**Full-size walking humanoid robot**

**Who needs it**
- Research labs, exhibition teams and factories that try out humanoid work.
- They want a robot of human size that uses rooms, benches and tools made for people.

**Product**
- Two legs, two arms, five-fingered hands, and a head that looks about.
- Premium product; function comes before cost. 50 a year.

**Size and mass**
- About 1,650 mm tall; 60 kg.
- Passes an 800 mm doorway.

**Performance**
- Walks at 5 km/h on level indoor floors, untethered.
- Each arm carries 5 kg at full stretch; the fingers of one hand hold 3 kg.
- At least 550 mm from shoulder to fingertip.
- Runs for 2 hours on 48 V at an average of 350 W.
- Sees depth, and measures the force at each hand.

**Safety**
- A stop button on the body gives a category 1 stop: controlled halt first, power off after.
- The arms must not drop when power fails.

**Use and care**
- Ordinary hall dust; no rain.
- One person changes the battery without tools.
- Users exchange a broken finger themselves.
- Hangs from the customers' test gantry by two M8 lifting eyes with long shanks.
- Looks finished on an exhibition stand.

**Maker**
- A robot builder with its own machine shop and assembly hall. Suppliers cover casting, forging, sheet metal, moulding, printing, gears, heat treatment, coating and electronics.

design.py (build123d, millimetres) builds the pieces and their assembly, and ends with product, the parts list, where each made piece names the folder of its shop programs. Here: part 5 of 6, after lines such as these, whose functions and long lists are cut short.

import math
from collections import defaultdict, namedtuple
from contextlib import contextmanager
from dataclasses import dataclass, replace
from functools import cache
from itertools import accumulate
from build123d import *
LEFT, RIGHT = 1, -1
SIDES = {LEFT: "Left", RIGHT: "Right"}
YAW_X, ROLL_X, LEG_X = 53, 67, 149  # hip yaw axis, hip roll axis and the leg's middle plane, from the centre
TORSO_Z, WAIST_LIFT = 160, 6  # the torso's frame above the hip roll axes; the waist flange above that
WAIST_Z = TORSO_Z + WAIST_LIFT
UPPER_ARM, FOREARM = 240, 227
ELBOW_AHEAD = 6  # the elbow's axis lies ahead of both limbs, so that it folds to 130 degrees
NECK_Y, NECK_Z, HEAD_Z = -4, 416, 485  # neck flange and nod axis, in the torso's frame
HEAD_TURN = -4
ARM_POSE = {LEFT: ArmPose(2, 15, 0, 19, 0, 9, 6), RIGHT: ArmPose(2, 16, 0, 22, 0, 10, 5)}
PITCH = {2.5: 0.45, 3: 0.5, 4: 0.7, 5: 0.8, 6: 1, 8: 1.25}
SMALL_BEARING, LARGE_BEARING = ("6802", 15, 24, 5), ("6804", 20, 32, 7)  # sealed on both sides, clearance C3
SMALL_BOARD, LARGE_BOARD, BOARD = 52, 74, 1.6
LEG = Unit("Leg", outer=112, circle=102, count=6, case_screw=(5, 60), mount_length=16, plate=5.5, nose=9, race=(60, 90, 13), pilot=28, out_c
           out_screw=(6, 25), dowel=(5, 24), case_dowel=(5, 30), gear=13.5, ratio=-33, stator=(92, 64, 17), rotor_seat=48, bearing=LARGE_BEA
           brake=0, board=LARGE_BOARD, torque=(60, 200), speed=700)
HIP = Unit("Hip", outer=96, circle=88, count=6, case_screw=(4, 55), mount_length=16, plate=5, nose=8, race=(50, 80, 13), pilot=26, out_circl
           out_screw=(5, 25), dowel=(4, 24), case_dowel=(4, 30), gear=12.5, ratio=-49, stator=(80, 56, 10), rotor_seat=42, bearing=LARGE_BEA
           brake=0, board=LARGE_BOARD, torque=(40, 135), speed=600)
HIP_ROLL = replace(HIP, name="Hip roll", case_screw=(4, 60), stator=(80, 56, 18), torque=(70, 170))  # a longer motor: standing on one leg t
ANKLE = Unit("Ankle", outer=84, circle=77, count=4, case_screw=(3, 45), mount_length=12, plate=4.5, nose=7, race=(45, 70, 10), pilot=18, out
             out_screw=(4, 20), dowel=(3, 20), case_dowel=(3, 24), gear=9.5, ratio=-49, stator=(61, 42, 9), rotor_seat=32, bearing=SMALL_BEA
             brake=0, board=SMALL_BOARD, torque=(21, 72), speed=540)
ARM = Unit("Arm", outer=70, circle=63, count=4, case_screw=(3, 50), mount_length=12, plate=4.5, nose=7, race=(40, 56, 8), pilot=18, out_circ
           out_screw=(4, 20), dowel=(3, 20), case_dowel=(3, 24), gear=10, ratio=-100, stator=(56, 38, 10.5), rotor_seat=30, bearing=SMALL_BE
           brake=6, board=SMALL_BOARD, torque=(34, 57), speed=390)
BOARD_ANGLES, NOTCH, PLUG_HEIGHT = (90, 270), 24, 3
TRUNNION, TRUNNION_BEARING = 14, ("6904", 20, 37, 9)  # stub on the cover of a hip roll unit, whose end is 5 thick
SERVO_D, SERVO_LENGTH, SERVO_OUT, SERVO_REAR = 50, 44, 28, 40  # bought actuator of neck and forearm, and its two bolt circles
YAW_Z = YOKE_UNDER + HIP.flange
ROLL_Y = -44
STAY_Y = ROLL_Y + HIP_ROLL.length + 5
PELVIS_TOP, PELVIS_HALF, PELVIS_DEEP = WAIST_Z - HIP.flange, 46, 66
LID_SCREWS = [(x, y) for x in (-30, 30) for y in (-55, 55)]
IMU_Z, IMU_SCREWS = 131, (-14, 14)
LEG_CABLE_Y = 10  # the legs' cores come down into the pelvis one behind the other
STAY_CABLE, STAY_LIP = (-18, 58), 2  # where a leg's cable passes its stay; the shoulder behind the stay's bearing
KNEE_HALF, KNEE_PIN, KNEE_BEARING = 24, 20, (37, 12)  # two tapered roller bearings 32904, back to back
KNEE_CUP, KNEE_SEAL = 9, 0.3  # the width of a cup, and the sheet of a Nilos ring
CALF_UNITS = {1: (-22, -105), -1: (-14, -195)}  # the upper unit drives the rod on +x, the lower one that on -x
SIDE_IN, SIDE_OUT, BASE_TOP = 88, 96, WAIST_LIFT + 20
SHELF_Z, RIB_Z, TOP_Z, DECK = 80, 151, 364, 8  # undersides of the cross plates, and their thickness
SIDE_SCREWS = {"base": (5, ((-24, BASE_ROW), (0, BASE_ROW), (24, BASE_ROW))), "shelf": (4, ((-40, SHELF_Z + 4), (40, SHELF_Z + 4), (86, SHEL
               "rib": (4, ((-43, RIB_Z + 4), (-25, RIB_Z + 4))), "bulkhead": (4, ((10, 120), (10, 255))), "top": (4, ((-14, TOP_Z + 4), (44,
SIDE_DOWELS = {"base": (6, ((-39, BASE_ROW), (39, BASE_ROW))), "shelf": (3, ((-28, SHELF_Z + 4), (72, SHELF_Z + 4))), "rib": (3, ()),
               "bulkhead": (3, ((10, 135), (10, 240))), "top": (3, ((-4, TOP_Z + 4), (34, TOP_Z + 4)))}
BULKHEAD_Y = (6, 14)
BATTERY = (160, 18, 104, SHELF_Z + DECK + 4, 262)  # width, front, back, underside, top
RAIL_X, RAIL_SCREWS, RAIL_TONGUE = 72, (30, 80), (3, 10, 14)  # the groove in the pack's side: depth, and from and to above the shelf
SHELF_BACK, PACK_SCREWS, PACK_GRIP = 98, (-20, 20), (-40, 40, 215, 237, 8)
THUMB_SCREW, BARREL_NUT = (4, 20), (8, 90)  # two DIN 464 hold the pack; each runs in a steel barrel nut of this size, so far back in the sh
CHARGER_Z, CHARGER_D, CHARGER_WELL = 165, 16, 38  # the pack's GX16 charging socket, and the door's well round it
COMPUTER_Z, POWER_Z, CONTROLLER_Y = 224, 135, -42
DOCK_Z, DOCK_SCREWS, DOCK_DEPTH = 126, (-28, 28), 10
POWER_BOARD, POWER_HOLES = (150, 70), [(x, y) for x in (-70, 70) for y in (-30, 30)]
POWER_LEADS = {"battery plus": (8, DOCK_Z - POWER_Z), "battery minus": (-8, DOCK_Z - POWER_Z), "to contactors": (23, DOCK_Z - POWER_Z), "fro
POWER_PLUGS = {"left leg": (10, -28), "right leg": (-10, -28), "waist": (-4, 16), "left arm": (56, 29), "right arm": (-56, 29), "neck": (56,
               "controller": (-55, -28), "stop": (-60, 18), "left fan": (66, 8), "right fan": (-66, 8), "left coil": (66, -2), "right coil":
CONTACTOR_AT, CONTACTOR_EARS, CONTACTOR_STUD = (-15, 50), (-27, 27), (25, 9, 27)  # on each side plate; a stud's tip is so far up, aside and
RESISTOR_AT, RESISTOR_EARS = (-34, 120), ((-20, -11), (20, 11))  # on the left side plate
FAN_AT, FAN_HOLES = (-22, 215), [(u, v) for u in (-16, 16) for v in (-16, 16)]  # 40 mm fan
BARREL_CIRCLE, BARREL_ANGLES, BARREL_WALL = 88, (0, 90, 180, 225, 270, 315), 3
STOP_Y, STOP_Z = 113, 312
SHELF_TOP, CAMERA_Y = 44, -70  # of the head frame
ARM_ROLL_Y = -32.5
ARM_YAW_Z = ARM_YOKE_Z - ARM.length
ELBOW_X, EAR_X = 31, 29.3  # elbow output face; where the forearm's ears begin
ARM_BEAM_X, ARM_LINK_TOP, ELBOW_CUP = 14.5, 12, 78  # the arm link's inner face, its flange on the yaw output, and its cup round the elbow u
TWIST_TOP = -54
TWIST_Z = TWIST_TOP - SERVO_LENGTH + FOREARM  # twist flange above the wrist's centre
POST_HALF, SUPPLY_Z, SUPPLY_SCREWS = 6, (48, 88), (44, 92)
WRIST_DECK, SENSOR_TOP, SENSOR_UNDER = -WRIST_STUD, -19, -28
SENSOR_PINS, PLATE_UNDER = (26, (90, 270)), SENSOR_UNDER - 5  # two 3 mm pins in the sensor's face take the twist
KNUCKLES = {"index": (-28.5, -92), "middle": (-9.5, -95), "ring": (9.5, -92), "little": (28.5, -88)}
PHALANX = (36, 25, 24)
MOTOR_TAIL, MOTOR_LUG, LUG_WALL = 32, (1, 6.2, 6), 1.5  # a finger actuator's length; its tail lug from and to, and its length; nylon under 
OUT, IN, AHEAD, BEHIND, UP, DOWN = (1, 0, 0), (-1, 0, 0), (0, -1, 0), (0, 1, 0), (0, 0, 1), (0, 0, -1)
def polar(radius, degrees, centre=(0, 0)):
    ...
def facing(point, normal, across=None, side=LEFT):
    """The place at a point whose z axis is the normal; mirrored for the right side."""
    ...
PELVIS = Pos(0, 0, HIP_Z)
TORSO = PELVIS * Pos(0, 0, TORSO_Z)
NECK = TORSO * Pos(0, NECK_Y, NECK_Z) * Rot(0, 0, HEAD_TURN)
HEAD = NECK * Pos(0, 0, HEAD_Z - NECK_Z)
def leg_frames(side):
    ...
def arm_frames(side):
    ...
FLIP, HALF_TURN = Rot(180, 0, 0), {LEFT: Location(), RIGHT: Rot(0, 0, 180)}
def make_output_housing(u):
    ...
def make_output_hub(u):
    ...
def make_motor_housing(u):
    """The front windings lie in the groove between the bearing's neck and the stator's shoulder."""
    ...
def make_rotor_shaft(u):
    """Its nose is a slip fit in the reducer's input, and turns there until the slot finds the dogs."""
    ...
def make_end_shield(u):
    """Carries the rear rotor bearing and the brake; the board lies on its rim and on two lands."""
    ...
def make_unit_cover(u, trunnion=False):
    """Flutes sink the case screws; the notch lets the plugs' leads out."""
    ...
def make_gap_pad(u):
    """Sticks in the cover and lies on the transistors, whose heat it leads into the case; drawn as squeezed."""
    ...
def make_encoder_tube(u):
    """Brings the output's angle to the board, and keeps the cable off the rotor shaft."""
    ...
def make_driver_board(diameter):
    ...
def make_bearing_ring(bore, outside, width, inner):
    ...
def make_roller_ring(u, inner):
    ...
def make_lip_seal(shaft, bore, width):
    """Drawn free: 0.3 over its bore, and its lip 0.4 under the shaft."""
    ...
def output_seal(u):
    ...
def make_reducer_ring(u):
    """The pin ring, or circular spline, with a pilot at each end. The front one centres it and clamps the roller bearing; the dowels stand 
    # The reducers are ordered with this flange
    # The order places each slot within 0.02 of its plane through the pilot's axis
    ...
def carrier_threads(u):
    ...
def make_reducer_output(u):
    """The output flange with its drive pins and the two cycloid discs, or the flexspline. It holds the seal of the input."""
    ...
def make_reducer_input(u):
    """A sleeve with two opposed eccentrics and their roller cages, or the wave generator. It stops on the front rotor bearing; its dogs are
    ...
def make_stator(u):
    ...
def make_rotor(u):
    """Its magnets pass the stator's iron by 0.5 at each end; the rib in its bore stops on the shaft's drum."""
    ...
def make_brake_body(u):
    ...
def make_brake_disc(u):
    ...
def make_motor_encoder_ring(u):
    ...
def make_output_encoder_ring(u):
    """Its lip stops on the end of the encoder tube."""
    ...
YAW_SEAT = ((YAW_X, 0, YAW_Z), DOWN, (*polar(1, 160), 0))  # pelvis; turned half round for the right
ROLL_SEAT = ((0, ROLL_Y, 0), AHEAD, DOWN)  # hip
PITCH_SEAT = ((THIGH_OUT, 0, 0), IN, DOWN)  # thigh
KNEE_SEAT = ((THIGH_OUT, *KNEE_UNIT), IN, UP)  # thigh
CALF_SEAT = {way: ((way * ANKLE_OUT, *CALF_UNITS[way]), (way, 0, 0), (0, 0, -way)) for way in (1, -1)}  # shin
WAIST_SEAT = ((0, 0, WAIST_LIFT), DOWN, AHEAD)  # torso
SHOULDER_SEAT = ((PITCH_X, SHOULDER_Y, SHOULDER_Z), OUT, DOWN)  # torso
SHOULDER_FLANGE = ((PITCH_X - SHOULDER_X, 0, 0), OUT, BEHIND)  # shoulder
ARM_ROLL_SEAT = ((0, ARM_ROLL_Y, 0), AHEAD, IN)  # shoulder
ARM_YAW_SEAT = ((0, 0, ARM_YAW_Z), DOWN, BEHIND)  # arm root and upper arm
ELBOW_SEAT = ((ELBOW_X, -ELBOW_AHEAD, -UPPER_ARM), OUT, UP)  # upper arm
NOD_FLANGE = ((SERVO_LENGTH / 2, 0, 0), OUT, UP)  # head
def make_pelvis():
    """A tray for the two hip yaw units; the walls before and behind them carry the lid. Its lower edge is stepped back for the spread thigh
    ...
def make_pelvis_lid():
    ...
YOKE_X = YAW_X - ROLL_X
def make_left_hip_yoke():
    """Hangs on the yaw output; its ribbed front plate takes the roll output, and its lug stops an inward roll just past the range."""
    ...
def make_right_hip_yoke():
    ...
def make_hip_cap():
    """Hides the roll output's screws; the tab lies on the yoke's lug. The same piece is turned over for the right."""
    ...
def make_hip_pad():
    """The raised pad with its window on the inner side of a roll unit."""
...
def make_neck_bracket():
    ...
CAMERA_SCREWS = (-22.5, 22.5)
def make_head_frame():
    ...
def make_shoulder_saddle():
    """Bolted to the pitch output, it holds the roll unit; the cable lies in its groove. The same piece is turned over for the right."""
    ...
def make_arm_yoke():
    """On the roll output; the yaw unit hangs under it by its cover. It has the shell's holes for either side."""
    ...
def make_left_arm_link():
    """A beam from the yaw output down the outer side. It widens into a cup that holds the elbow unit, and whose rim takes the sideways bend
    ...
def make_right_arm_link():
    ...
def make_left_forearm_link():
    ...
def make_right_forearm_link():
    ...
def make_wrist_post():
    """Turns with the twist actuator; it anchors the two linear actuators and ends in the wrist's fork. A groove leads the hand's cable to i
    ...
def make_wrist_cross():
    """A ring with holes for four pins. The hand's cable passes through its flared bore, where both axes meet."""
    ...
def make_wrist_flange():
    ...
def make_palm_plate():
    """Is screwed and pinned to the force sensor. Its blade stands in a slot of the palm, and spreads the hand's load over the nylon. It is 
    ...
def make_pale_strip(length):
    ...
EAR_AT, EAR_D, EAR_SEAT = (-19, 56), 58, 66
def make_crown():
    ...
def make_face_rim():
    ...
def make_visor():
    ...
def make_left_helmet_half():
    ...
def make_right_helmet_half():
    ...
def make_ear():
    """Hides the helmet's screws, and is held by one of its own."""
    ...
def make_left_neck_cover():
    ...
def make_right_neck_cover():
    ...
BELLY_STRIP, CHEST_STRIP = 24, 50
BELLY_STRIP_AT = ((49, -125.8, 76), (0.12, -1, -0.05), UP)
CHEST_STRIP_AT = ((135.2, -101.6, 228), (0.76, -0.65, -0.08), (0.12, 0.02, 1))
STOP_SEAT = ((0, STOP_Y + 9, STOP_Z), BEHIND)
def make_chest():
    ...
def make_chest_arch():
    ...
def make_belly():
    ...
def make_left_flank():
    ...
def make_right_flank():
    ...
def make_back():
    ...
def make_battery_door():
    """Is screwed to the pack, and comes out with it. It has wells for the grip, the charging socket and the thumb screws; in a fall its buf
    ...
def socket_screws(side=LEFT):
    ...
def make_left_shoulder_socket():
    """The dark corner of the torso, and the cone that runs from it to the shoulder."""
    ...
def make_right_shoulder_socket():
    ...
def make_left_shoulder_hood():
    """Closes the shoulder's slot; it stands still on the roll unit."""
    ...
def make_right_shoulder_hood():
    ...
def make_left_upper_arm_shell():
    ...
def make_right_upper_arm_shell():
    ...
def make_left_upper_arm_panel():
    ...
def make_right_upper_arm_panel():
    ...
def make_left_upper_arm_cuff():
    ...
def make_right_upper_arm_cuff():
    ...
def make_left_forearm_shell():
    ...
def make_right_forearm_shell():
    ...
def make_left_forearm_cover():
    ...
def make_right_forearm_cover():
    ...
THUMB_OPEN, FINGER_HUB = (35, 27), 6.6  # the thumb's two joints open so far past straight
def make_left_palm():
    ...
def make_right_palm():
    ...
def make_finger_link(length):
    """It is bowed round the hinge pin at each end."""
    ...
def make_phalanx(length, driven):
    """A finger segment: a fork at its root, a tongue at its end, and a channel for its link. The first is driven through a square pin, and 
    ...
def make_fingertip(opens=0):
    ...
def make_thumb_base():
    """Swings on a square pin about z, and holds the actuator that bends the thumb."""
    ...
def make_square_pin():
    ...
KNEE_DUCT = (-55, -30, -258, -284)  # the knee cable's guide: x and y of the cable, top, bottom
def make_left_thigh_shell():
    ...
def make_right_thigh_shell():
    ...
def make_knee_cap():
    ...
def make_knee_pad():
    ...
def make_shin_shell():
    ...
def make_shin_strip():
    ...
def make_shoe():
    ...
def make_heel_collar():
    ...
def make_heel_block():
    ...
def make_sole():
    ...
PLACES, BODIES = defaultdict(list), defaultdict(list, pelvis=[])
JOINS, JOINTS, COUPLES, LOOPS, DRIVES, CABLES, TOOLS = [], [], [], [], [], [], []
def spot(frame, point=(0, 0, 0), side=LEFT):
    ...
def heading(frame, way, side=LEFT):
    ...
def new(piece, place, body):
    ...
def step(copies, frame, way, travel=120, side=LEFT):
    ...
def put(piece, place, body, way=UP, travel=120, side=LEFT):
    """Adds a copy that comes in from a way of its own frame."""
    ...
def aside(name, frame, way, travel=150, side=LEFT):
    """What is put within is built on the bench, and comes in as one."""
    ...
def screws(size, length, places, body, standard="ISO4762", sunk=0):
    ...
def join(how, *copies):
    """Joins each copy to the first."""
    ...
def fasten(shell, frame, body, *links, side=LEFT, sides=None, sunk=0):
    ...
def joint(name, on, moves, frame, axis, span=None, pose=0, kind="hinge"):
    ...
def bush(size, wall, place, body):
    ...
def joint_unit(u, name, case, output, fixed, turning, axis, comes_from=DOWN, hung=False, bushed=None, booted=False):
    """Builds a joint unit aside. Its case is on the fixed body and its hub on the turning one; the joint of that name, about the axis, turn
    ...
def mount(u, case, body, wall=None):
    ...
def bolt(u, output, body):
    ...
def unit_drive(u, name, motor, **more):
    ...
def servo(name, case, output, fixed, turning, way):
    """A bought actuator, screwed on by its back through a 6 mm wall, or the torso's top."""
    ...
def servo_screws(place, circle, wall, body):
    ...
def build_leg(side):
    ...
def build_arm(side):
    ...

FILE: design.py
def build_torso():
    at, body, plates = TORSO, "torso", {}
    on = lambda point, way, side=LEFT: at * facing(point, way, side=side)
    waist = at * facing(*WAIST_SEAT)
    joint("waist", "pelvis", body, at, UP, (-90, 90))
    with aside("waist", at, UP, 40):
        plates["base"] = put("Torso base", at, body)
        unit_drive(HIP, "waist", joint_unit(HIP, "waist", waist, waist, body, "pelvis", [0, 0, -1], bushed="Waist"))
        mount(HIP, waist, body)
        put("Pelvis lid", at, "pelvis", DOWN, 20)
        bolt(HIP, waist, "pelvis")
    screws(5, 16, [at * Pos(x, y, WAIST_LIFT - 5) for x, y in LID_SCREWS], "pelvis")

    def side_screws(plate, side):
        (screw, spots), (dowel, dowels) = SIDE_SCREWS[plate], SIDE_DOWELS[plate]
        for y, z in dowels:
            join("press", plates[plate], put(f"Dowel {dowel}x16", on((SIDE_IN - DECK, y, z), OUT, side), body, UP, 25))
        screws(screw, 16, [on((SIDE_OUT, y, z), OUT, side) for y, z in spots], body)

    for side in SIDES:
        with aside(f"{SIDES[side].lower()} side", at, OUT, 45, side):
            put("Torso side", at * Pos(side * (SIDE_IN + SIDE_OUT) / 2, 0, 0), body)
            contactor = on((SIDE_IN, *CONTACTOR_AT), IN, side)
            put("Contactor", contactor, body, UP, 20)
            screws(4, 10, [contactor * Pos(0, v, 3) for v in CONTACTOR_EARS], body)
            if side == LEFT:
                resistor = on((SIDE_IN, *RESISTOR_AT), IN)
                put("Braking resistor", resistor, body, UP, 20)
                screws(3, 8, [resistor * Pos(u, v, 2) for u, v in RESISTOR_EARS], body)
        side_screws("base", side)
    with aside("bulkhead", at, UP, 300):
        plates["bulkhead"] = put("Bulkhead", at, body)
        put("Battery socket", at, body, BEHIND, 20)
        screws(3, 8, [on((x, BULKHEAD_Y[1] + 2, DOCK_Z), BEHIND) for x in DOCK_SCREWS], body, "ISO7380")
        board = at * facing((0, BULKHEAD_Y[0] - 8, POWER_Z), AHEAD, OUT)
        step([new("Board spacer", board * Pos(x, y, -8), body) for x, y in POWER_HOLES], at, AHEAD, 15)
        put("Power board", board, body, UP, 20)
        screws(3, 16, [board * Pos(x, y, BOARD) for x, y in POWER_HOLES], body)
        put("Computer", at, body, AHEAD, 20)
        screws(4, 10, [on((x, BULKHEAD_Y[0] - 3, z), AHEAD) for x, z in COMPUTER_SCREWS], body)
    with aside("shelf", at, AHEAD, 220):
        plates["shelf"] = put("Battery shelf", at, body)
        join("glue", plates["shelf"], *[put("Barrel nut", at * Pos(x, BARREL_NUT[1], SHELF_Z), body, UP, 12) for x in PACK_SCREWS])
        put("Motion controller", at, body, UP, 20)
        screws(3, 8, [at * Pos(x, y, SHELF_Z + DECK + 2) for x, y in CONTROLLER_SCREWS], body)
    for side in SIDES:
        rail = at * Pos(side * RAIL_X, sum(RAIL_SCREWS) / 2, SHELF_Z + DECK) * Rot(0, 0, 90 - side * 90)
        put("Battery rail", rail, body, (0, side, 0), 90)
        screws(3, 8, [at * Pos(side * RAIL_X, y, SHELF_Z + DECK + 1.8) for y in RAIL_SCREWS], body, "ISO7380")
    put("Chest rib", at, body, AHEAD, 110)
    with aside("neck", at, UP, 40):
        plates["top"] = put("Torso top", at, body)
        servo("neck yaw", at * Pos(0, NECK_Y, NECK_Z), NECK, body, "neck", UP)
        servo_screws(at * Pos(0, NECK_Y, TOP_Z + DECK) * FLIP, SERVO_REAR, DECK, body)
    for side in SIDES:
        for plate in ("shelf", "rib", "bulkhead", "top"):
            side_screws(plate, side)
        fan = on((SIDE_OUT, *FAN_AT), OUT, side)
        put("Fan", fan, body, UP, 20)
        screws(3, 16, [fan * Pos(u, v, 10) for u, v in FAN_HOLES], body)
        tag, frames = SIDES[side].lower(), arm_frames(side)
        case, output = at * facing(*SHOULDER_SEAT, side), frames.shoulder * facing(*SHOULDER_FLANGE, side)
        joint(f"{tag} shoulder pitch", body, f"{tag} shoulder", frames.shoulder, IN, (-60, 170), ARM_POSE[side].swing)
        with aside(f"{tag} barrel", case, UP, 30):
            put("Shoulder barrel", case, body)
            unit_drive(ARM, f"{tag} shoulder pitch", joint_unit(ARM, f"{tag} shoulder pitch", case, output, body, f"{tag} shoulder", [-1, 0, 0]))
            mount(ARM, case, body, BARREL_WALL)
        screws(4, 12, [on((SIDE_OUT + 5, y, z), OUT, side) for y, z in barrel_screws()], body)
        put(f"{SIDES[side]} shoulder socket", at, body, OUT, 70, side)
        screws(2.5, 6, [at * place for place in socket_screws(side)], body)

def build_neck():
    at, nod = HEAD, HEAD * facing(*NOD_FLANGE)
    joint("neck yaw", "torso", "neck", NECK, UP, (-60, 60), HEAD_TURN)
    joint("neck pitch", "neck", "head", HEAD, OUT, (-30, 30))
    bush("Small", put("Neck bracket", NECK, "neck", UP, 20), NECK * Pos(0, 0, 6), "neck")
    servo_screws(NECK, SERVO_OUT, 6, "neck")
    servo("neck pitch", nod, nod, "neck", "head", UP)
    servo_screws(at * facing((-SERVO_LENGTH / 2, 0, 0), IN), SERVO_REAR, 6, "neck")
    with aside("head frame", at, OUT, 40):
        put("Head frame", at, "head")
        put("Camera", at, "head", UP, 20)
        screws(3, 12, [at * Pos(x, CAMERA_Y, SHELF_TOP - DECK) * FLIP for x in CAMERA_SCREWS], "head")
    servo_screws(nod, SERVO_OUT, 6, "head")
    for side in SIDES:
        put(f"{SIDES[side]} neck cover", TORSO, "torso", (1, 0, 0.6), 80, side)
    fasten("neck cover", TORSO, "torso", "top", sunk=40)


def dress_head():
    at = HEAD
    with aside("face", at, AHEAD, 130):
        join("glue", put("Face rim", at, "head"), put("Visor", at, "head", AHEAD, 70))
    fasten("face rim", at, "head", "head")
    for side in SIDES:
        put(f"{SIDES[side]} helmet half", at, "head", OUT, 90, side)
        fasten(f"helmet half {side}", at, "head", "head")
        ear = at * facing((EAR_SEAT, *EAR_AT), OUT, side=side)
        put("Ear", ear, "head", UP, 20)
        screws(2.2, 9.5, [ear * Pos(0, 0, 2.5)], "head", "TAPPING")
    put("Crown", at, "head", UP, 130)
    fasten("crown", at, "head", "head")


def dress_torso():
    at, body = TORSO, "torso"
    for side in SIDES:
        put(f"{SIDES[side]} flank", at, body, OUT, 70, side)
        fasten("flank", at, body, "side", side=side)
    chest = put("Chest", at, body, AHEAD, 230)
    fasten("chest", at, body, "side", sides=SIDES)
    fasten("chest", at, body, "top", sunk=20)
    join("glue", chest, put("Chest arch", at, body, AHEAD, 20))
    belly = put("Belly", at, body, AHEAD, 60)
    fasten("belly", at, body, "rib")
    with aside("back", at, BEHIND, 150):
        stop = at * facing(*STOP_SEAT)
        put("Back", at, body)
        put("Stop button", stop, body, UP, 40)
        put("Stop button nut", stop * Pos(0, 0, -7), body, DOWN, 30)
    fasten("back", at, body, "side", sides=SIDES)
    fasten("back", at, body, "top", sunk=20)
    with aside("pack", at, BEHIND, 130):
        join("press", put("Battery", at, body), put("Charging cap", at * facing((0, BATTERY[2] + 2, CHARGER_Z), BEHIND), body, UP, 10))
        put("Battery door", at, body, BEHIND, 80)
        fasten("door", at, body, "pack", sunk=15)
    step([new("Thumb screw", at * place, body) for place in pack_screws(BATTERY[2])], at, BEHIND, 40)
    for side in SIDES:
        join("glue", belly, put("Belly strip", at * facing(*BELLY_STRIP_AT, side), body, UP, 10))
        join("glue", chest, put("Chest strip", at * facing(*CHEST_STRIP_AT, side), body, UP, 10))


def lay_out():
    put("Pelvis", PELVIS, "pelvis")
    imu = PELVIS * facing((0, PELVIS_DEEP, IMU_Z), BEHIND)
    put("Inertial unit", imu, "pelvis", UP, 20)
    screws(3, 8, [imu * Pos(0, y, 3) for y in IMU_SCREWS], "pelvis")
    for side in SIDES:
        build_leg(side)
    build_torso()
    build_neck()
    dress_torso()
    dress_head()
    for side in SIDES:
        build_arm(side)
    wire()


def copies(piece, part):
    return [place * part for place in PLACES[piece]]


# ---------------------------------------------------------------- harness
# A stretch of cable is (body, frame, (point, way), ...). The motors' and brakes' leads are soldered to their board.
# A chain goes from board to board, or branches at a splice, and is tied at both ends of each loop. Each length is made on the bench with a plug on one end and
# crimped contacts on the other; these are threaded through and clicked into their housing in the cover's notch. Ties and housings aren't drawn


def cable(d, side, *stretches, finish="black rubber"):
    through = [[body, spot(frame, point, side), heading(frame, way, side)] for body, frame, *points in stretches for point, way in points]
    CABLES.append({"d": d, "finish": finish, "through": through})


def notch(u, place, inside, across=0):
    """A point at the height of the plugs of a unit's board, so far inside its edge."""
    return tuple((facing(*place) * Pos(u.board / 2 - inside, across, -u.board_seat - BOARD - PLUG_HEIGHT)).position)


def inlet(u, place, way, across=0):
    """Where a cable meets the plug of a unit's board, in the notch of the cover."""
    return notch(u, place, 2.5, across), way


def shifted(stretches, shift):
    return [(body, frame, *[(tuple(Vector(point) + shift), way) for point, way in points]) for body, frame, *points in stretches]


def cores(d, side, across, *stretches, colours=("red", "blue", "black")):
    """Plus, minus and the CAN pair run side by side, loose and without a sheath, where a joint twists them or the bend is tight."""
    for k, colour in enumerate(colours, -1):
        cable(d, side, *shifted(stretches, Vector(across) * k * (d + 0.05)), finish=f"{colour} plastic")


def feed(side, across, *stretches):
    """A leg's two thick cores, with the CAN pair between them."""
    for k, d, colour in ((-1, FEED_CORE, "red"), (0, ARM_CORE, "blue"), (1, FEED_CORE, "black")):
        cable(d, side, *shifted(stretches, Vector(across) * k * FEED_PITCH), finish=f"{colour} plastic")


def into_shaft(u, place):
    """From the pins of a unit's plug into its hollow shaft."""
    inward, within = tuple(-Vector(place[2])), lambda radius, height: tuple((facing(*place) * Pos(radius, 0, -u.board_seat - height)).position)
    bend = [(within(11, 6), inward), (within(0, -5), place[1])] if u.board == LARGE_BOARD else [(within(0, -4), place[1])]
    return (notch(u, place, 17), inward), *bend


ARM_CORE, LEG_CORE, FEED_CORE, BATTERY_LEAD = 1.6, 2.5, 3.2, 5.5  # over the FEP on 1, 2.5 and 4 mm2, and the silicone on 6 mm2
FEED_PITCH, BUS_BRANCH = (FEED_CORE + ARM_CORE) / 2 + 0.05, (-4, 0, WAIST_Z - 8)  # from core to core; where the legs' CAN pairs leave the inertial unit's cable
PELVIS_SPLICE, THIGH_SPLICE, PALM_SPLICE = (0, LEG_CABLE_Y, YAW_Z + 30), (30, 20, -76), (0, 0, -56)


def wire_leg(side):
    tag, frames = SIDES[side].lower(), leg_frames(side)
    hip, thigh, shin = ((f"{tag} {link}", getattr(frames, link)) for link in ("hip", "thigh", "shin"))
    pelvis, yoke, inward = ("pelvis", PELVIS * HALF_TURN[side]), (f"{tag} hip yoke", frames.hip), (*polar(-1, 160), 0)
    across = Vector(*polar(-1, 70))
    for pin, finish in ((-1, "black plastic"), (1, "red plastic")):
        (x, y, z), _ = socket("left leg", height=12)
        u, v = pin * 1.8, side * 3
        cable(FEED_CORE, LEFT, ("torso", TORSO, ((side * (x + pin * 3.6), y, z), (-side * 0.2, 0, -1)), ((side * u, v, WAIST_LIFT + HIP.length + 2), DOWN)),
              (*pelvis, ((u, 3, WAIST_Z - 12), DOWN), (tuple(Vector(PELVIS_SPLICE) - across * pin * FEED_PITCH), DOWN)), finish=finish)
    x, y, z = BUS_BRANCH
    cable(ARM_CORE, LEFT, (*pelvis, ((side * x, y, z), DOWN), ((side * x, LEG_CABLE_Y, YAW_Z + 42), DOWN), (PELVIS_SPLICE, (side * 0.7, 0, -1))), finish="blue plastic")
    sheath = (notch(HIP, YAW_SEAT, -11.5), inward)
    feed(LEFT, across, (*pelvis, (PELVIS_SPLICE, (0, 0.5, 1)), ((-6, 22.5, YAW_Z + 50), UP), sheath))
    cable(8, LEFT, (*pelvis, sheath, inlet(HIP, YAW_SEAT, inward)))
    # The leg's supply goes down the yaw unit's hollow shaft, and from there turns with the yoke: nothing hangs between the two hips
    feed(LEFT, across, (*pelvis, *into_shaft(HIP, YAW_SEAT)), (yoke[0], pelvis[1], ((YAW_X, 0, YAW_Z + 6), DOWN)))
    (x, z), sheath = STAY_CABLE, ((0, ROLL_Y + HIP_ROLL.length + TRUNNION - 9, 0), AHEAD)  # it ends inside the bush that grips it
    cable(8, side, (*yoke, ((YOKE_X, 0, YAW_Z + 6), DOWN), ((YOKE_X, 0, z + 25), DOWN), ((YOKE_X - 0.6, 7.3, z + 7.3), (-0.1, 1, -1)), ((YOKE_X - 2.6, 25, z), (-0.12, 1, 0)),
                    ((x, STAY_Y, z), BEHIND), ((x, 54, z), BEHIND), ((0.85 * x, 75.5, 0.85 * z), (0.3, 1, -0.95)), ((x / 2, 84.5, z / 2), (0.3, 0, -0.95))),
          (*hip, ((0.15 * x, 75.5, 0.15 * z), (0.3, -1, -0.95)), ((0, 54, 0), AHEAD), sheath))
    feed(side, OUT, (*hip, sheath, (notch(HIP_ROLL, ROLL_SEAT, 26), DOWN), (notch(HIP_ROLL, ROLL_SEAT, 15), DOWN)))
    x, y, z = notch(HIP_ROLL, ROLL_SEAT, -13)
    hanging = [((-14, 29, -77), (-0.68, 0.1, -0.73)), ((-58, 32, -120), (-0.15, 0, -1)), ((-33, 32, -144), (1, -0.05, 0.05)), ((20, 25, -114), (0.8, -0.15, 0.55))]
    tucked = [((0, 40, -76), (0, 0.7, -0.7)), ((2, 94, -102), (0.1, 0.6, -0.8)), ((6, 76, -144), (0.1, -1, -0.1)), ((22, 26, -116), (0.6, -0.5, 0.6))]
    cable(9, side, (*hip, inlet(HIP_ROLL, ROLL_SEAT, DOWN), ((x, y, z), DOWN), *(tucked if side == LEFT else hanging)),
          (*thigh, ((-14, 22, -72), OUT), (THIGH_SPLICE, (1, -0.2, -0.2))))
    for place, way in ((PITCH_SEAT, UP), (KNEE_SEAT, DOWN)):
        cable(6, side, (*thigh, (THIGH_SPLICE, (1, -0.6, 0)), (notch(LEG, place, -17), way), inlet(LEG, place, way)))
    x, y, _, bottom = KNEE_DUCT
    (y1, z1), (y2, z2) = CALF_UNITS.values()
    # Both shins are the same, with the upper unit's plug toward -x: the right loop passes through its frame to get there
    through = [((-41, -42, -50), (1, -0.1, -0.1))] if side == LEFT else [((26, *SHIN_CABLE), IN), ((-22, *SHIN_CABLE), IN)]
    loop = [((-side * 88, -17, -12), (-side * 0.05, -0.15, -1)), ((-side * 62, -36, -47), (side * 0.85, -0.4, -0.2)), *through]
    duct = [inlet(LEG, KNEE_SEAT, UP, 7), ((57, 5, -97), (-0.3, 0.3, 1)), ((24, 21, -83), IN), ((-9, 22, -81), IN), ((-37.5, 17, -108), (-0.15, 0, -1)),
            ((-39.7, 19, -160), DOWN), ((-39.7, 4, -204), (0, -0.7, -0.7)), ((-40, y + 3, -240), (-0.1, -0.4, -1)), ((x, y, bottom), (-0.45, 0, -1))]
    mirrored = lambda u, v, w: (side * u, v, w)
    cable(8, LEFT, (*thigh, *[(mirrored(*point), mirrored(*way)) for point, way in duct]), (*shin, *loop))
    cores(LEG_CORE, LEFT, BEHIND, (*shin, loop[-1], ((-31.5, -42, -61), DOWN), ((-38, -37, -82), (-0.4, 0.5, -1)), ((-43, y1, z1 - 13), DOWN), inlet(ANKLE, CALF_SEAT[1], OUT)),
          colours=3 * ["black"])
    cores(LEG_CORE, LEFT, BEHIND, (*shin, *into_shaft(ANKLE, CALF_SEAT[1]), ((33, y1, z1), OUT), ((45, y1 - 1, z1 - 13), DOWN), ((42, y2, z2 + 38), DOWN),
                                   inlet(ANKLE, CALF_SEAT[-1], IN)))


def wire_arm(side):
    tag, frames = SIDES[side].lower(), arm_frames(side)
    links = {"shoulder": "shoulder", "root": "arm root", "upper": "upper arm", "fore": "forearm", "wrist": "wrist", "hand": "hand"}
    shoulder, root, upper, fore, wrist, hand = ((f"{tag} {body}", getattr(frames, link)) for link, body in links.items())
    torso = ("torso", TORSO)
    cable(5, side, (*torso, socket("left arm", (0.8, -0.4, 0.4)), ((72, -24, 200), UP), ((72, -8, 280), (0.1, 0.6, 1)), inlet(ARM, SHOULDER_SEAT, OUT)))
    sheath = ((-53, -1.5, 0), OUT)
    cores(ARM_CORE, side, BEHIND, (*torso, *into_shaft(ARM, SHOULDER_SEAT)), (*shoulder, sheath))
    cable(4, side, (*shoulder, sheath, ((-39.5, 12, 0), BEHIND), ((-36, 29, 0), (0.7, 0.7, 0)), inlet(ARM, ARM_ROLL_SEAT, OUT)))
    # At shoulder roll and elbow the cable rises out of the notch and rolls, in a free loop of 100 and 70 mm, between the unit's cover and the shell
    behind = ARM_ROLL_Y + ARM.length + 2.7
    cable(4, side, (*shoulder, (notch(ARM, ARM_ROLL_SEAT, 0, 7), (0, 0.6, 1)), ((-21, behind, 13), (0.5, 0.1, 0.9)), ((-3, behind, 22), OUT)),
          (*root, ((17, behind, -2), DOWN), ((10, behind, -36), (-0.1, 0, -1)), ((7, behind - 0.5, -48), (-0.3, -0.3, -1)), inlet(ARM, ARM_YAW_SEAT, (-0.3, -1, 0))))
    sheath = ((0, 0, ARM_YAW_Z - ARM_LINK_TOP - 2), DOWN)
    cores(ARM_CORE, side, OUT, (*root, *into_shaft(ARM, ARM_YAW_SEAT)), (*upper, sheath))
    cable(4, side, (*upper, sheath, ((-4, 0, -150), (-0.3, 0, -1)), ((-17, -7, -180), (-0.4, -0.1, -1)), ((-29, -6, -202.5), (-0.4, 0, -0.9)), inlet(ARM, ELBOW_SEAT, DOWN)))
    beside, sheath = ELBOW_X - ARM.length - 2.7, ((-11, ELBOW_AHEAD, TWIST_TOP + 12), OUT)
    cable(4, side, (*upper, (notch(ARM, ELBOW_SEAT, 0, 7), (-0.6, 1, 0)), ((beside, 13 - ELBOW_AHEAD, 22 - UPPER_ARM), (-0.1, 0.9, -0.5)),
                    ((beside, 25 - ELBOW_AHEAD, -UPPER_ARM), DOWN)),
          (*fore, ((beside + 0.7, 12, -29), (0.1, -0.4, -1)), ((-27, 7, TWIST_TOP + 12), (1, -0.1, 0)), sheath))
    (low, high), front, palm = SUPPLY_Z, -POST_HALF - 5, PALM_SPLICE
    cores(ARM_CORE, side, BEHIND, (*fore, sheath, ((0, ELBOW_AHEAD, TWIST_TOP + 3), DOWN)),
          (*wrist, ((0, 0, TWIST_Z - 9), DOWN), ((10, 0, TWIST_Z - 20), (1, 0, -0.7)), ((11.5, front, high), DOWN)))
    # The hand's cable runs down the post's groove and through the middle of the cross; it slides in both as the wrist bends
    cable(3, side, (*wrist, ((6.5, front, low), DOWN), ((0.8, -7.6, 32), (-0.25, 0.45, -1)), ((0, -0.3, 14), (0, 0.1, -1)), ((0, 0, 8), DOWN)),
          (*hand, ((0, 0, WRIST_DECK + 5), DOWN), ((0, 0, SENSOR_TOP), DOWN), ((0.8, -0.6, PLATE_UNDER), DOWN), ((1, -0.6, -46), DOWN), (palm, DOWN)))
    for way in (1, -1):
        cores(1.4, LEFT, UP, (*wrist, ((way * 14, front, low + 22), (way, 0.2, 0)), ((way * 19.5, -1, low + 14), (0, 1, -0.4))))
    for y, z in KNUCKLES.values():
        way = math.copysign(1, y)
        along = [((1, y - way * 5.2, min(z + MOTOR_TAIL + 1, -55)), (0, way, 0))] * (abs(y) > 15)
        cable(1.4, side, (*hand, (palm, (0.1, way, 0)), *along, ((1, y, z + MOTOR_TAIL + 0.2), (0, way, -0.5 if along else -2))))
    cable(1.4, side, (*hand, ((1, 2, -24), DOWN), ((0, 1.8, PLATE_UNDER), DOWN), ((0.6, 2, -46), DOWN), (palm, (0, -0.3, -1))))


def socket(name, way=AHEAD, height=13):
    """The top of a socket on the power board, and the way that its cable runs there."""
    x, z = (POWER_PLUGS | POWER_LEADS)[name]
    return (x, BULKHEAD_Y[0] - 8 - BOARD - height, POWER_Z + z), way


def wire_torso():
    torso, board = ("torso", TORSO), BULKHEAD_Y[0] - 8
    (y, z), (tip, aside, height) = CONTACTOR_AT, CONTACTOR_STUD
    stud = lambda way, side=LEFT: (side * (SIDE_IN - height), y + way * aside, z + tip)
    for side, lead in ((LEFT, "to contactors"), (RIGHT, "from contactors")):
        cable(BATTERY_LEAD, side, (*torso, ((8, BULKHEAD_Y[0], DOCK_Z), AHEAD), ((8, board, DOCK_Z), AHEAD)))
        cable(BATTERY_LEAD, LEFT, (*torso, socket(lead, height=0), ((side * 40, -31, DOCK_Z - 10), (side * 0.8, -0.2, -0.6)), (stud(-1, side), DOWN)), finish="red plastic")
        cable(3, side, (*torso, socket("left coil", (-0.2, -0.6, -1), 8), ((61, -16, 100), DOWN), ((61, y, z + 19), DOWN)))
        (u, v, w), way = socket("left fan", (0.3, -1, 0.3), 8)
        for pin, finish in ((-1.25, "red plastic"), (1.25, "black plastic")):
            cable(1.4, side, (*torso, ((u + pin, v, w), way), ((69 + pin, -28, 168), (0.3, 0, 1)), ((97, FAN_AT[0] + 3 * pin, FAN_AT[1] - 7), (1, 0, 0.6))), finish=finish)
    cable(BATTERY_LEAD, LEFT, (*torso, (stud(1), BEHIND), ((44, 40, z + tip), (-0.6, 0.8, 0)), ((0, 58, z + tip), IN), ((-44, 40, z + tip), (-0.6, -0.8, 0)),
                               (stud(1, RIGHT), AHEAD)), finish="red plastic")
    cable(4, LEFT, (*torso, socket("resistor", (0.3, -1, 0)), ((SIDE_IN - 15, RESISTOR_AT[0], RESISTOR_AT[1] - 10), OUT)))
    cable(6, LEFT, (*torso, socket("waist", (0, -0.8, -0.6)), ((0, -33, 120), DOWN), ((0, -35, SHELF_Z + DECK), DOWN), inlet(HIP, WAIST_SEAT, DOWN)))
    cable(3, LEFT, (*torso, ((-22, CONTROLLER_Y + 3, 104), BEHIND), ((-12, -8, 92), (0.6, 0.6, -0.5)), ((-4, 0, WAIST_LIFT + HIP.length + 2), DOWN)),
          ("pelvis", PELVIS, (BUS_BRANCH, DOWN), ((-1.5, 26, IMU_Z + 18), BEHIND), ((0, PELVIS_DEEP, IMU_Z + 18), BEHIND), ((0, PELVIS_DEEP + 9, IMU_Z + 10), DOWN)))
    cable(4, LEFT, (*torso, socket("computer", (0, -0.6, 0.8)), ((16, -24, COMPUTER_Z - 50), UP)))
    cable(5, LEFT, (*torso, socket("controller"), ((-44, CONTROLLER_Y + 3, 104), AHEAD)))
    cable(5, LEFT, (*torso, ((20, -55, SHELF_Z + DECK + 34), UP), ((20, -45, COMPUTER_Z - 50), UP)))
    cable(3, LEFT, (*torso, socket("stop", (-0.5, -0.6, 0.6), 8), ((-76, -10, 200), UP), ((-66, -4, 276), (0.3, 0.3, 1)), ((-10, 60, STOP_Z), (0.4, 1, 0)),
                    ((0, STOP_Y - 19, STOP_Z), BEHIND)))
    neck = ((0, NECK_Y + 2, TOP_Z + DECK + 6), UP)
    cable(4, LEFT, (*torso, socket("neck", (0.8, -0.3, 0.5)), ((79, -10, 200), UP), ((58, -8, 290), (-0.6, 0, 0.8)), ((0, NECK_Y + 2, TOP_Z), UP), neck))
    cable(3, LEFT, (*torso, neck),
          ("neck", NECK, ((0, 2, 6), UP), ((-10, 22, 28), (-0.6, 0.5, 0.6)), ((-30, 22, 48), (-0.4, -0.5, 0.8)), ((-33, 7, NOD_Z - 5), (0.1, -0.8, 0.6)),
           ((-23, 0, NOD_Z), OUT)))
    cable(3, LEFT, (*torso, ((-10, -20, COMPUTER_Z + 50), UP), ((-1, NECK_Y - 1.8, TOP_Z), UP)), ("neck", NECK, ((0, -1.8, 6), UP), ((-4, -30, 52), (0, -0.3, 1))),
          ("head", HEAD, ((-10, -38, SHELF_TOP - 4), (0, -0.2, 1)), ((-10, CAMERA_Y + 4, SHELF_TOP + 11), AHEAD)))


def wire():
    wire_torso()
    for side in SIDES:
        wire_leg(side)
        wire_arm(side)


# ---------------------------------------------------------------- materials, and what is bought

AL6061, AL7075, STEEL, SPRING_STEEL, NYLON = "aluminium 6061-T6", "aluminium 7075-T6", "alloy steel 42CrMo4", "spring steel", "PA12"
BLACK, GRAPHITE = "#1e1f22 anodised aluminium", "#55565a anodised aluminium"
SILVER_PAINT, PEARL_PAINT, DARK_PAINT, BLACK_PAINT, SHOE_PAINT = "#b9c0ca paint", "#e6e6e6 paint", "#414247 paint", "#1c1d21 paint", "#545966 paint"
BRAKE = "spring-applied holding brake 48 V 4 W, whose friction hub slips at 0.38 N m"  # 27 to 54 N m at the joint, under the gear's peak
SERVO = "strain-wave servo actuator, 50 mm, hollow shaft, with driver and encoders, 48 V, 6 N m rated, 14 N m peak"
PUSHER = "linear servo actuator with hardened 10 mm ball studs, 13 x 45 brushless motor, self-locking screw, 12 V 3 A, 250 N at 20 mm/s, 450 N peak, 60 mm/s unloaded, 34 mm stroke"
FINGER_DRIVE = "micro servo actuator with planetary and self-locking worm stages, 12 V 0.5 A, 0.9 N m peak"
ROD_END = "hardened rod end M8 with hexagon ball stud, ball {0.ball}, neck {0.neck}, reach {0.reach}"
GAP_PAD = "soft thermal gap pad {} x {} x 6, 3 W/m K, self-adhesive"
ENCODER_RING = "magnetic encoder ring, {}, {} mm, bonded NdFeB of 0.6 T with its poles on the face"
STOP = "emergency stop button, 16 mm, two break contacts, 60 V 3 A"
PACK = "lithium-ion battery pack 48 V 14.5 Ah, 13S5P, in an aluminium case, with protection board, thermistor, 70 A fuse, on/off button and GX16 charging socket"
# Motors, at 21 kPa rated and 70 kPa peak in the air gap: rated and peak N m, grams of stator and rotor
MOTORS = {LEG: (2.2, 7.2, 480, 175), HIP: (0.97, 3.25, 235, 85), HIP_ROLL: (1.75, 5.85, 375, 140), ANKLE: (0.51, 1.73, 125, 39), ARM: (0.5, 1.5, 125, 32)}
# Reducers, which pass on 0.85 of the torque, and 0.68 as strain wave gears: rated and peak N m, grams of ring, output and input
REDUCERS = {LEG: (60, 200, 385, 435, 40), HIP: (70, 170, 255, 270, 40), ANKLE: (21, 72, 137, 180, 12), ARM: (34, 57, 100, 115, 14)}
# Crossed roller bearings: static rating in kN, grams of the inner and the outer ring
ROLLERS = {LEG: (24, 140, 160), HIP: (20, 125, 145), ANKLE: (11.3, 68, 82), ARM: (5.8, 30, 35)}


def made(piece, material, finish):
    return {"folder": piece.lower().replace(" ", "_"), "material": material, "finish": finish}


def bought(name, grams, material, finish=None, threads=(), male=False):
    listed = [{"male": male, "d": size, "pitch": PITCH.get(size, 1), "from": spot(place), "to": spot(place, (0, 0, -depth))} for size, place, depth in threads]
    return {"bought": name, "grams": grams, "material": material, "finish": finish or material, **({"threads": listed} if listed else {})}


def motor_pieces(u):
    rated, peak, stator, rotor = MOTORS[u]
    motor = f"frameless torque motor {u.stator[0]} x {u.stator[2]} mm with thermistor, 48 V, {rated} N m rated, {peak} N m peak"
    parts = {"stator": bought(motor, stator, "steel", "copper"), "rotor": bought(motor, rotor, "steel")}
    for part, material, finish in (("motor housing", AL6061, BLACK), ("rotor shaft", STEEL, "steel"), ("encoder tube", AL6061, "aluminium")):
        parts[part] = made(f"{u.name} {part}", material, finish)
    return {f"{u.name} {part}": entry for part, entry in parts.items()}


def unit_pieces(u):
    (rated, peak, ring, output, sleeve), (static, inner, outer) = REDUCERS[u], ROLLERS[u]
    kind = "short strain wave gear set, size 20" if u is ARM else f"hollow cycloidal reducer {u.outer} mm, two discs of {-u.ratio} lobes in {1 - u.ratio} pins"
    reducer = f"{kind}, {-u.ratio}:1, {rated} N m rated, {peak} N m peak"
    roller = "crossed roller bearing {} x {} x {}, {} kN static".format(*u.race, static)
    parts = {
        "reducer ring": bought(reducer, ring, "steel", "blackened steel"), "reducer output": bought(reducer, output, "steel", threads=carrier_threads(u)),
        "reducer input": bought(reducer, sleeve, "steel"), "input seal": bought(reducer, 1, "rubber NBR", "black rubber"),
        "roller bearing inner ring": bought(roller, inner, "steel"), "roller bearing outer ring": bought(roller, outer, "steel"),
        "lip seal": bought("lip seal {:g} x {:g} x {:g}, NBR".format(*output_seal(u)), 3, "rubber NBR", "black rubber")}
    for part, material in (("output housing", AL7075), ("output hub", AL7075), ("end shield", AL6061), ("cover", AL6061)):
        parts[part] = made(f"{u.name} {part}", material, BLACK)
    return {f"{u.name} {part}": entry for part, entry in parts.items()} | motor_pieces(u)


def pose(seconds, **moves):
    return {"move": {name.replace("_", " "): angle for name, angle in moves.items()}, "seconds": seconds}


def stride(lifted, standing):
    return {"move": {f"{lifted} hip pitch": 42, f"{lifted} knee": 72, f"{lifted} ankle pitch": 10, f"{standing} hip pitch": 0, f"{standing} knee": 0,
                     f"{standing} ankle pitch": 0, f"{standing} shoulder pitch": 35, f"{lifted} shoulder pitch": -25, f"{standing} elbow": 50,
                     f"{lifted} elbow": 15, "waist": 10 if standing == "right" else -10}, "seconds": 0.9}


def grasp(side, angle):
    return {f"{side} {finger} finger": angle for finger in KNUCKLES} | {f"{side} thumb": 15, f"{side} thumb swing": -25}


SHOW = [
    stride("left", "right"), stride("right", "left"),
    pose(1, right_hip_pitch=8, right_knee=20, right_ankle_pitch=-15, right_hip_roll=15, right_hip_yaw=20, right_ankle_roll=12, left_shoulder_pitch=0,
         right_shoulder_pitch=0, waist=0, neck_yaw=-30),
    pose(1.3, right_hip_pitch=0, right_knee=0, right_ankle_pitch=0, right_hip_roll=0, right_hip_yaw=0, right_ankle_roll=0, waist=30, neck_yaw=25, neck_pitch=18,
         left_shoulder_pitch=45, left_elbow=40, left_forearm_twist=-40, left_wrist_pitch=15, right_shoulder_pitch=45, right_elbow=40, right_wrist_roll=-20),
    {"move": grasp("left", 46) | grasp("right", 46), "seconds": 0.6},
    pose(1.3, waist=-20, neck_yaw=-15, neck_pitch=-8, left_shoulder_pitch=95, left_elbow=30, left_wrist_roll=-15, right_shoulder_pitch=20, right_shoulder_roll=60,
         right_arm_yaw=50, right_elbow=75, right_forearm_twist=40, left_arm_yaw=-15, left_shoulder_roll=10)]

if __name__ == "__main__":
    lay_out()
    assembly = Compound(children=[
        *copies("Leg output housing", make_output_housing(LEG)),  # Leg output housing
        *copies("Leg output hub", make_output_hub(LEG)),  # Leg output hub
        *copies("Leg motor housing", make_motor_housing(LEG)),  # Leg motor housing
        *copies("Leg rotor shaft", make_rotor_shaft(LEG)),  # Leg rotor shaft
        *copies("Leg end shield", make_end_shield(LEG)),  # Leg end shield
        *copies("Leg cover", make_unit_cover(LEG)),  # Leg cover
        *copies("Leg encoder tube", make_encoder_tube(LEG)),  # Leg encoder tube
        *copies("Leg lip seal", make_lip_seal(*output_seal(LEG))),  # Leg lip seal
        *copies("Leg reducer ring", make_reducer_ring(LEG)),  # Leg reducer ring
        *copies("Leg reducer output", make_reducer_output(LEG)),  # Leg reducer output
        *copies("Leg reducer input", make_reducer_input(LEG)),  # Leg reducer input
        *copies("Leg input seal", make_lip_seal(*LEG.input_seal)),  # Leg input seal
        *copies("Leg stator", make_stator(LEG)),  # Leg stator
        *copies("Leg rotor", make_rotor(LEG)),  # Leg rotor
        *copies("Leg roller bearing inner ring", make_roller_ring(LEG, True)),  # Leg roller bearing inner ring
        *copies("Leg roller bearing outer ring", make_roller_ring(LEG, False)),  # Leg roller bearing outer ring
        *copies("Hip output housing", make_output_housing(HIP)),  # Hip output housing
        *copies("Hip output hub", make_output_hub(HIP)),  # Hip output hub
        *copies("Hip motor housing", make_motor_housing(HIP)),  # Hip motor housing
        *copies("Hip rotor shaft", make_rotor_shaft(HIP)),  # Hip rotor shaft
        *copies("Hip end shield", make_end_shield(HIP)),  # Hip end shield
        *copies("Hip cover", make_unit_cover(HIP)),  # Hip cover
        *copies("Hip encoder tube", make_encoder_tube(HIP)),  # Hip encoder tube
        *copies("Hip lip seal", make_lip_seal(*output_seal(HIP))),  # Hip lip seal
        *copies("Hip reducer ring", make_reducer_ring(HIP)),  # Hip reducer ring
        *copies("Hip reducer output", make_reducer_output(HIP)),  # Hip reducer output
        *copies("Hip reducer input", make_reducer_input(HIP)),  # Hip reducer input
        *copies("Hip input seal", make_lip_seal(*HIP.input_seal)),  # Hip input seal
        *copies("Hip stator", make_stator(HIP)),  # Hip stator
        *copies("Hip rotor", make_rotor(HIP)),  # Hip rotor
        *copies("Hip roller bearing inner ring", make_roller_ring(HIP, True)),  # Hip roller bearing inner ring
        *copies("Hip roller bearing outer ring", make_roller_ring(HIP, False)),  # Hip roller bearing outer ring
        *copies("Ankle output housing", make_output_housing(ANKLE)),  # Ankle output housing
        *copies("Ankle output hub", make_output_hub(ANKLE)),  # Ankle output hub
        *copies("Ankle motor housing", make_motor_housing(ANKLE)),  # Ankle motor housing
        *copies("Ankle rotor shaft", make_rotor_shaft(ANKLE)),  # Ankle rotor shaft
        *copies("Ankle end shield", make_end_shield(ANKLE)),  # Ankle end shield
        *copies("Ankle cover", make_unit_cover(ANKLE)),  # Ankle cover
        *copies("Ankle encoder tube", make_encoder_tube(ANKLE)),  # Ankle encoder tube
        *copies("Ankle lip seal", make_lip_seal(*output_seal(ANKLE))),  # Ankle lip seal
        *copies("Ankle reducer ring", make_reducer_ring(ANKLE)),  # Ankle reducer ring
        *copies("Ankle reducer output", make_reducer_output(ANKLE)),  # Ankle reducer output
        *copies("Ankle reducer input", make_reducer_input(ANKLE)),  # Ankle reducer input
        *copies("Ankle input seal", make_lip_seal(*ANKLE.input_seal)),  # Ankle input seal
        *copies("Ankle stator", make_stator(ANKLE)),  # Ankle stator
        *copies("Ankle rotor", make_rotor(ANKLE)),  # Ankle rotor
        *copies("Ankle roller bearing inner ring", make_roller_ring(ANKLE, True)),  # Ankle roller bearing inner ring
        *copies("Ankle roller bearing outer ring", make_roller_ring(ANKLE, False)),  # Ankle roller bearing outer ring
        *copies("Arm output housing", make_output_housing(ARM)),  # Arm output housing
        *copies("Arm output hub", make_output_hub(ARM)),  # Arm output hub
        *copies("Arm motor housing", make_motor_housing(ARM)),  # Arm motor housing
        *copies("Arm rotor shaft", make_rotor_shaft(ARM)),  # Arm rotor shaft
        *copies("Arm end shield", make_end_shield(ARM)),  # Arm end shield
        *copies("Arm cover", make_unit_cover(ARM)),  # Arm cover
        *copies("Arm encoder tube", make_encoder_tube(ARM)),  # Arm encoder tube
        *copies("Arm lip seal", make_lip_seal(*output_seal(ARM))),  # Arm lip seal
        *copies("Arm reducer ring", make_reducer_ring(ARM)),  # Arm reducer ring
        *copies("Arm reducer output", make_reducer_output(ARM)),  # Arm reducer output
        *copies("Arm reducer input", make_reducer_input(ARM)),  # Arm reducer input
        *copies("Arm input seal", make_lip_seal(*ARM.input_seal)),  # Arm input seal
        *copies("Arm stator", make_stator(ARM)),  # Arm stator
        *copies("Arm rotor", make_rotor(ARM)),  # Arm rotor
        *copies("Arm roller bearing inner ring", make_roller_ring(ARM, True)),  # Arm roller bearing inner ring
        *copies("Arm roller bearing outer ring", make_roller_ring(ARM, False)),  # Arm roller bearing outer ring
        *copies("Hip trunnion cover", make_unit_cover(HIP_ROLL, True)),  # Hip trunnion cover
        *copies("Hip roll motor housing", make_motor_housing(HIP_ROLL)),  # Hip roll motor housing
        *copies("Hip roll rotor shaft", make_rotor_shaft(HIP_ROLL)),  # Hip roll rotor shaft
        *copies("Hip roll encoder tube", make_encoder_tube(HIP_ROLL)),  # Hip roll encoder tube
        *copies("Hip roll stator", make_stator(HIP_ROLL)),  # Hip roll stator
        *copies("Hip roll rotor", make_rotor(HIP_ROLL)),  # Hip roll rotor
        *copies("Small driver board", make_driver_board(SMALL_BOARD)),  # Small driver board
        *copies("Small gap pad", make_gap_pad(ARM)),  # Small gap pad
        *copies("Small motor encoder ring", make_motor_encoder_ring(ARM)),  # Small motor encoder ring

        *copies("Small output encoder ring", make_output_encoder_ring(ARM)),  # Small output encoder ring
        *copies("Large driver board", make_driver_board(LARGE_BOARD)),  # Large driver board
        *copies("Large gap pad", make_gap_pad(HIP)),  # Large gap pad
        *copies("Large motor encoder ring", make_motor_encoder_ring(HIP)),  # Large motor encoder ring
        *copies("Large output encoder ring", make_output_encoder_ring(HIP)),  # Large output encoder ring
        *copies("Brake body", make_brake_body(ARM)),  # Brake body
        *copies("Brake disc", make_brake_disc(ARM)),  # Brake disc
        *copies("Bearing 6802 inner ring", make_bearing_ring(*SMALL_BEARING[1:], True)),  # Bearing 6802 inner ring
        *copies("Bearing 6802 outer ring", make_bearing_ring(*SMALL_BEARING[1:], False)),  # Bearing 6802 outer ring
        *copies("Bearing 6804 inner ring", make_bearing_ring(*LARGE_BEARING[1:], True)),  # Bearing 6804 inner ring
        *copies("Bearing 6804 outer ring", make_bearing_ring(*LARGE_BEARING[1:], False)),  # Bearing 6804 outer ring
        *copies("Bearing 6904 inner ring", make_bearing_ring(*TRUNNION_BEARING[1:], True)),  # Bearing 6904 inner ring
        *copies("Bearing 6904 outer ring", make_bearing_ring(*TRUNNION_BEARING[1:], False)),  # Bearing 6904 outer ring
        *copies("Knee bearing inner ring", make_bearing_ring(KNEE_PIN, *KNEE_BEARING, True)),  # Knee bearing inner ring
        *copies("Knee bearing outer ring", make_bearing_ring(KNEE_PIN, KNEE_BEARING[0], KNEE_CUP, False)),  # Knee bearing outer ring
        *copies("Knee seal", make_knee_seal()),  # Knee seal
        *copies("Pelvis", make_pelvis()),  # Pelvis
        *copies("Pelvis lid", make_pelvis_lid()),  # Pelvis lid
        *copies("Left hip yoke", make_left_hip_yoke()),  # Left hip yoke
        *copies("Right hip yoke", make_right_hip_yoke()),  # Right hip yoke
        *copies("Hip cap", make_hip_cap()),  # Hip cap
        *copies("Hip pad", make_hip_pad()),  # Hip pad
        *copies("Left hip stay", make_left_hip_stay()),  # Left hip stay
        *copies("Right hip stay", make_right_hip_stay()),  # Right hip stay
        *copies("Left hip saddle", make_left_hip_saddle()),  # Left hip saddle
        *copies("Right hip saddle", make_right_hip_saddle()),  # Right hip saddle
        *copies("Left thigh frame", make_left_thigh_frame()),  # Left thigh frame
        *copies("Right thigh frame", make_right_thigh_frame()),  # Right thigh frame
        *copies("Left knee cheek", make_left_knee_cheek()),  # Left knee cheek
        *copies("Right knee cheek", make_right_knee_cheek()),  # Right knee cheek
        *copies("Knee pin", make_knee_pin()),  # Knee pin
        *copies("Knee crank", make_knee_crank()),  # Knee crank
        *copies("Knee rod", make_knee_rod()),  # Knee rod
        *copies("Crank pin", make_crank_pin()),  # Crank pin
        *copies("Lever pin", make_lever_pin()),  # Lever pin
        *copies("Knee sleeve", make_knee_sleeve()),  # Knee sleeve
        *copies("Knee spacer", make_knee_spacer()),  # Knee spacer
        *copies("Shin frame", make_shin_frame()),  # Shin frame
        *copies("Ankle crank", make_ankle_crank()),  # Ankle crank
        *copies("Ankle cross", make_ankle_cross()),  # Ankle cross
        *copies("Ankle pitch pin", make_ankle_pin(*PITCH_PIN)),  # Ankle pitch pin
        *copies("Ankle roll pin", make_ankle_pin(*ROLL_PIN)),  # Ankle roll pin
        *copies("Foot plate", make_foot_plate()),  # Foot plate
        *copies("Long ankle rod", make_ankle_rod(1)),  # Long ankle rod
        *copies("Short ankle rod", make_ankle_rod(-1)),  # Short ankle rod
        *copies("Torso base", make_torso_base()),  # Torso base
        *copies("Torso side", make_torso_side()),  # Torso side
        *copies("Battery shelf", make_battery_shelf()),  # Battery shelf
        *copies("Chest rib", make_chest_rib()),  # Chest rib
        *copies("Bulkhead", make_bulkhead()),  # Bulkhead
        *copies("Torso top", make_torso_top()),  # Torso top
        *copies("Shoulder barrel", make_shoulder_barrel()),  # Shoulder barrel
        *copies("Neck bracket", make_neck_bracket()),  # Neck bracket
        *copies("Head frame", make_head_frame()),  # Head frame
        *copies("Battery rail", make_battery_rail()),  # Battery rail
        *copies("Power board", make_power_board()),  # Power board
        *copies("Shoulder saddle", make_shoulder_saddle()),  # Shoulder saddle
        *copies("Arm yoke", make_arm_yoke()),  # Arm yoke
        *copies("Wrist post", make_wrist_post()),  # Wrist post
        *copies("Wrist flange", make_wrist_flange()),  # Wrist flange
        *copies("Left arm link", make_left_arm_link()),  # Left arm link
        *copies("Right arm link", make_right_arm_link()),  # Right arm link
        *copies("Left forearm link", make_left_forearm_link()),  # Left forearm link
        *copies("Right forearm link", make_right_forearm_link()),  # Right forearm link
        *copies("Wrist cross", make_wrist_cross()),  # Wrist cross
        *copies("Palm plate", make_palm_plate()),  # Palm plate
        *copies("Square pin", make_square_pin()),  # Square pin
        *copies("Crown", make_crown()),  # Crown
        *copies("Face rim", make_face_rim()),  # Face rim
        *copies("Ear", make_ear()),  # Ear
        *copies("Chest", make_chest()),  # Chest
        *copies("Chest arch", make_chest_arch()),  # Chest arch
        *copies("Belly", make_belly()),  # Belly
        *copies("Back", make_back()),  # Back
        *copies("Battery door", make_battery_door()),  # Battery door
        *copies("Fingertip", make_fingertip()),  # Fingertip
        *copies("Thumb tip", make_fingertip(THUMB_OPEN[1])),  # Thumb tip
        *copies("Long finger link", make_finger_link(PHALANX[0])),  # Long finger link
        *copies("Short finger link", make_finger_link(PHALANX[1])),  # Short finger link
        *copies("Thumb base", make_thumb_base()),  # Thumb base
        *copies("Knee cap", make_knee_cap()),  # Knee cap
        *copies("Knee pad", make_knee_pad()),  # Knee pad
        *copies("Shin shell", make_shin_shell()),  # Shin shell
        *copies("Shin strip", make_shin_strip()),  # Shin strip
        *copies("Shoe", make_shoe()),  # Shoe
        *copies("Heel collar", make_heel_collar()),  # Heel collar
        *copies("Heel block", make_heel_block()),  # Heel block
        *copies("Visor", make_visor()),  # Visor
        *copies("Sole", make_sole()),  # Sole
        *copies("Belly strip", make_pale_strip(BELLY_STRIP)),  # Belly strip
        *copies("Chest strip", make_pale_strip(CHEST_STRIP)),  # Chest strip
        *copies("First phalanx", make_phalanx(PHALANX[0], True)),  # First phalanx
        *copies("Second phalanx", make_phalanx(PHALANX[1], False)),  # Second phalanx
        *copies("Left helmet half", make_left_helmet_half()),  # Left helmet half
        *copies("Right helmet half", make_right_helmet_half()),  # Right helmet half
        *copies("Left neck cover", make_left_neck_cover()),  # Left neck cover
        *copies("Right neck cover", make_right_neck_cover()),  # Right neck cover
        *copies("Left flank", make_left_flank()),  # Left flank
        *copies("Right flank", make_right_flank()),  # Right flank
        *copies("Left shoulder socket", make_left_shoulder_socket()),  # Left shoulder socket
        *copies("Right shoulder socket", make_right_shoulder_socket()),  # Right shoulder socket
        *copies("Left shoulder hood", make_left_shoulder_hood()),  # Left shoulder hood
        *copies("Right shoulder hood", make_right_shoulder_hood()),  # Right shoulder hood
        *copies("Left upper arm shell", make_left_upper_arm_shell()),  # Left upper arm shell
        *copies("Right upper arm shell", make_right_upper_arm_shell()),  # Right upper arm shell
        *copies("Left upper arm panel", make_left_upper_arm_panel()),  # Left upper arm panel
        *copies("Right upper arm panel", make_right_upper_arm_panel()),  # Right upper arm panel
        *copies("Left upper arm cuff", make_left_upper_arm_cuff()),  # Left upper arm cuff
        *copies("Right upper arm cuff", make_right_upper_arm_cuff()),  # Right upper arm cuff
        *copies("Left forearm shell", make_left_forearm_shell()),  # Left forearm shell
        *copies("Right forearm shell", make_right_forearm_shell()),  # Right forearm shell
        *copies("Left forearm cover", make_left_forearm_cover()),  # Left forearm cover
        *copies("Right forearm cover", make_right_forearm_cover()),  # Right forearm cover
        *copies("Left palm", make_left_palm()),  # Left palm
        *copies("Right palm", make_right_palm()),  # Right palm
        *copies("Left thigh shell", make_left_thigh_shell()),  # Left thigh shell
        *copies("Right thigh shell", make_right_thigh_shell()),  # Right thigh shell
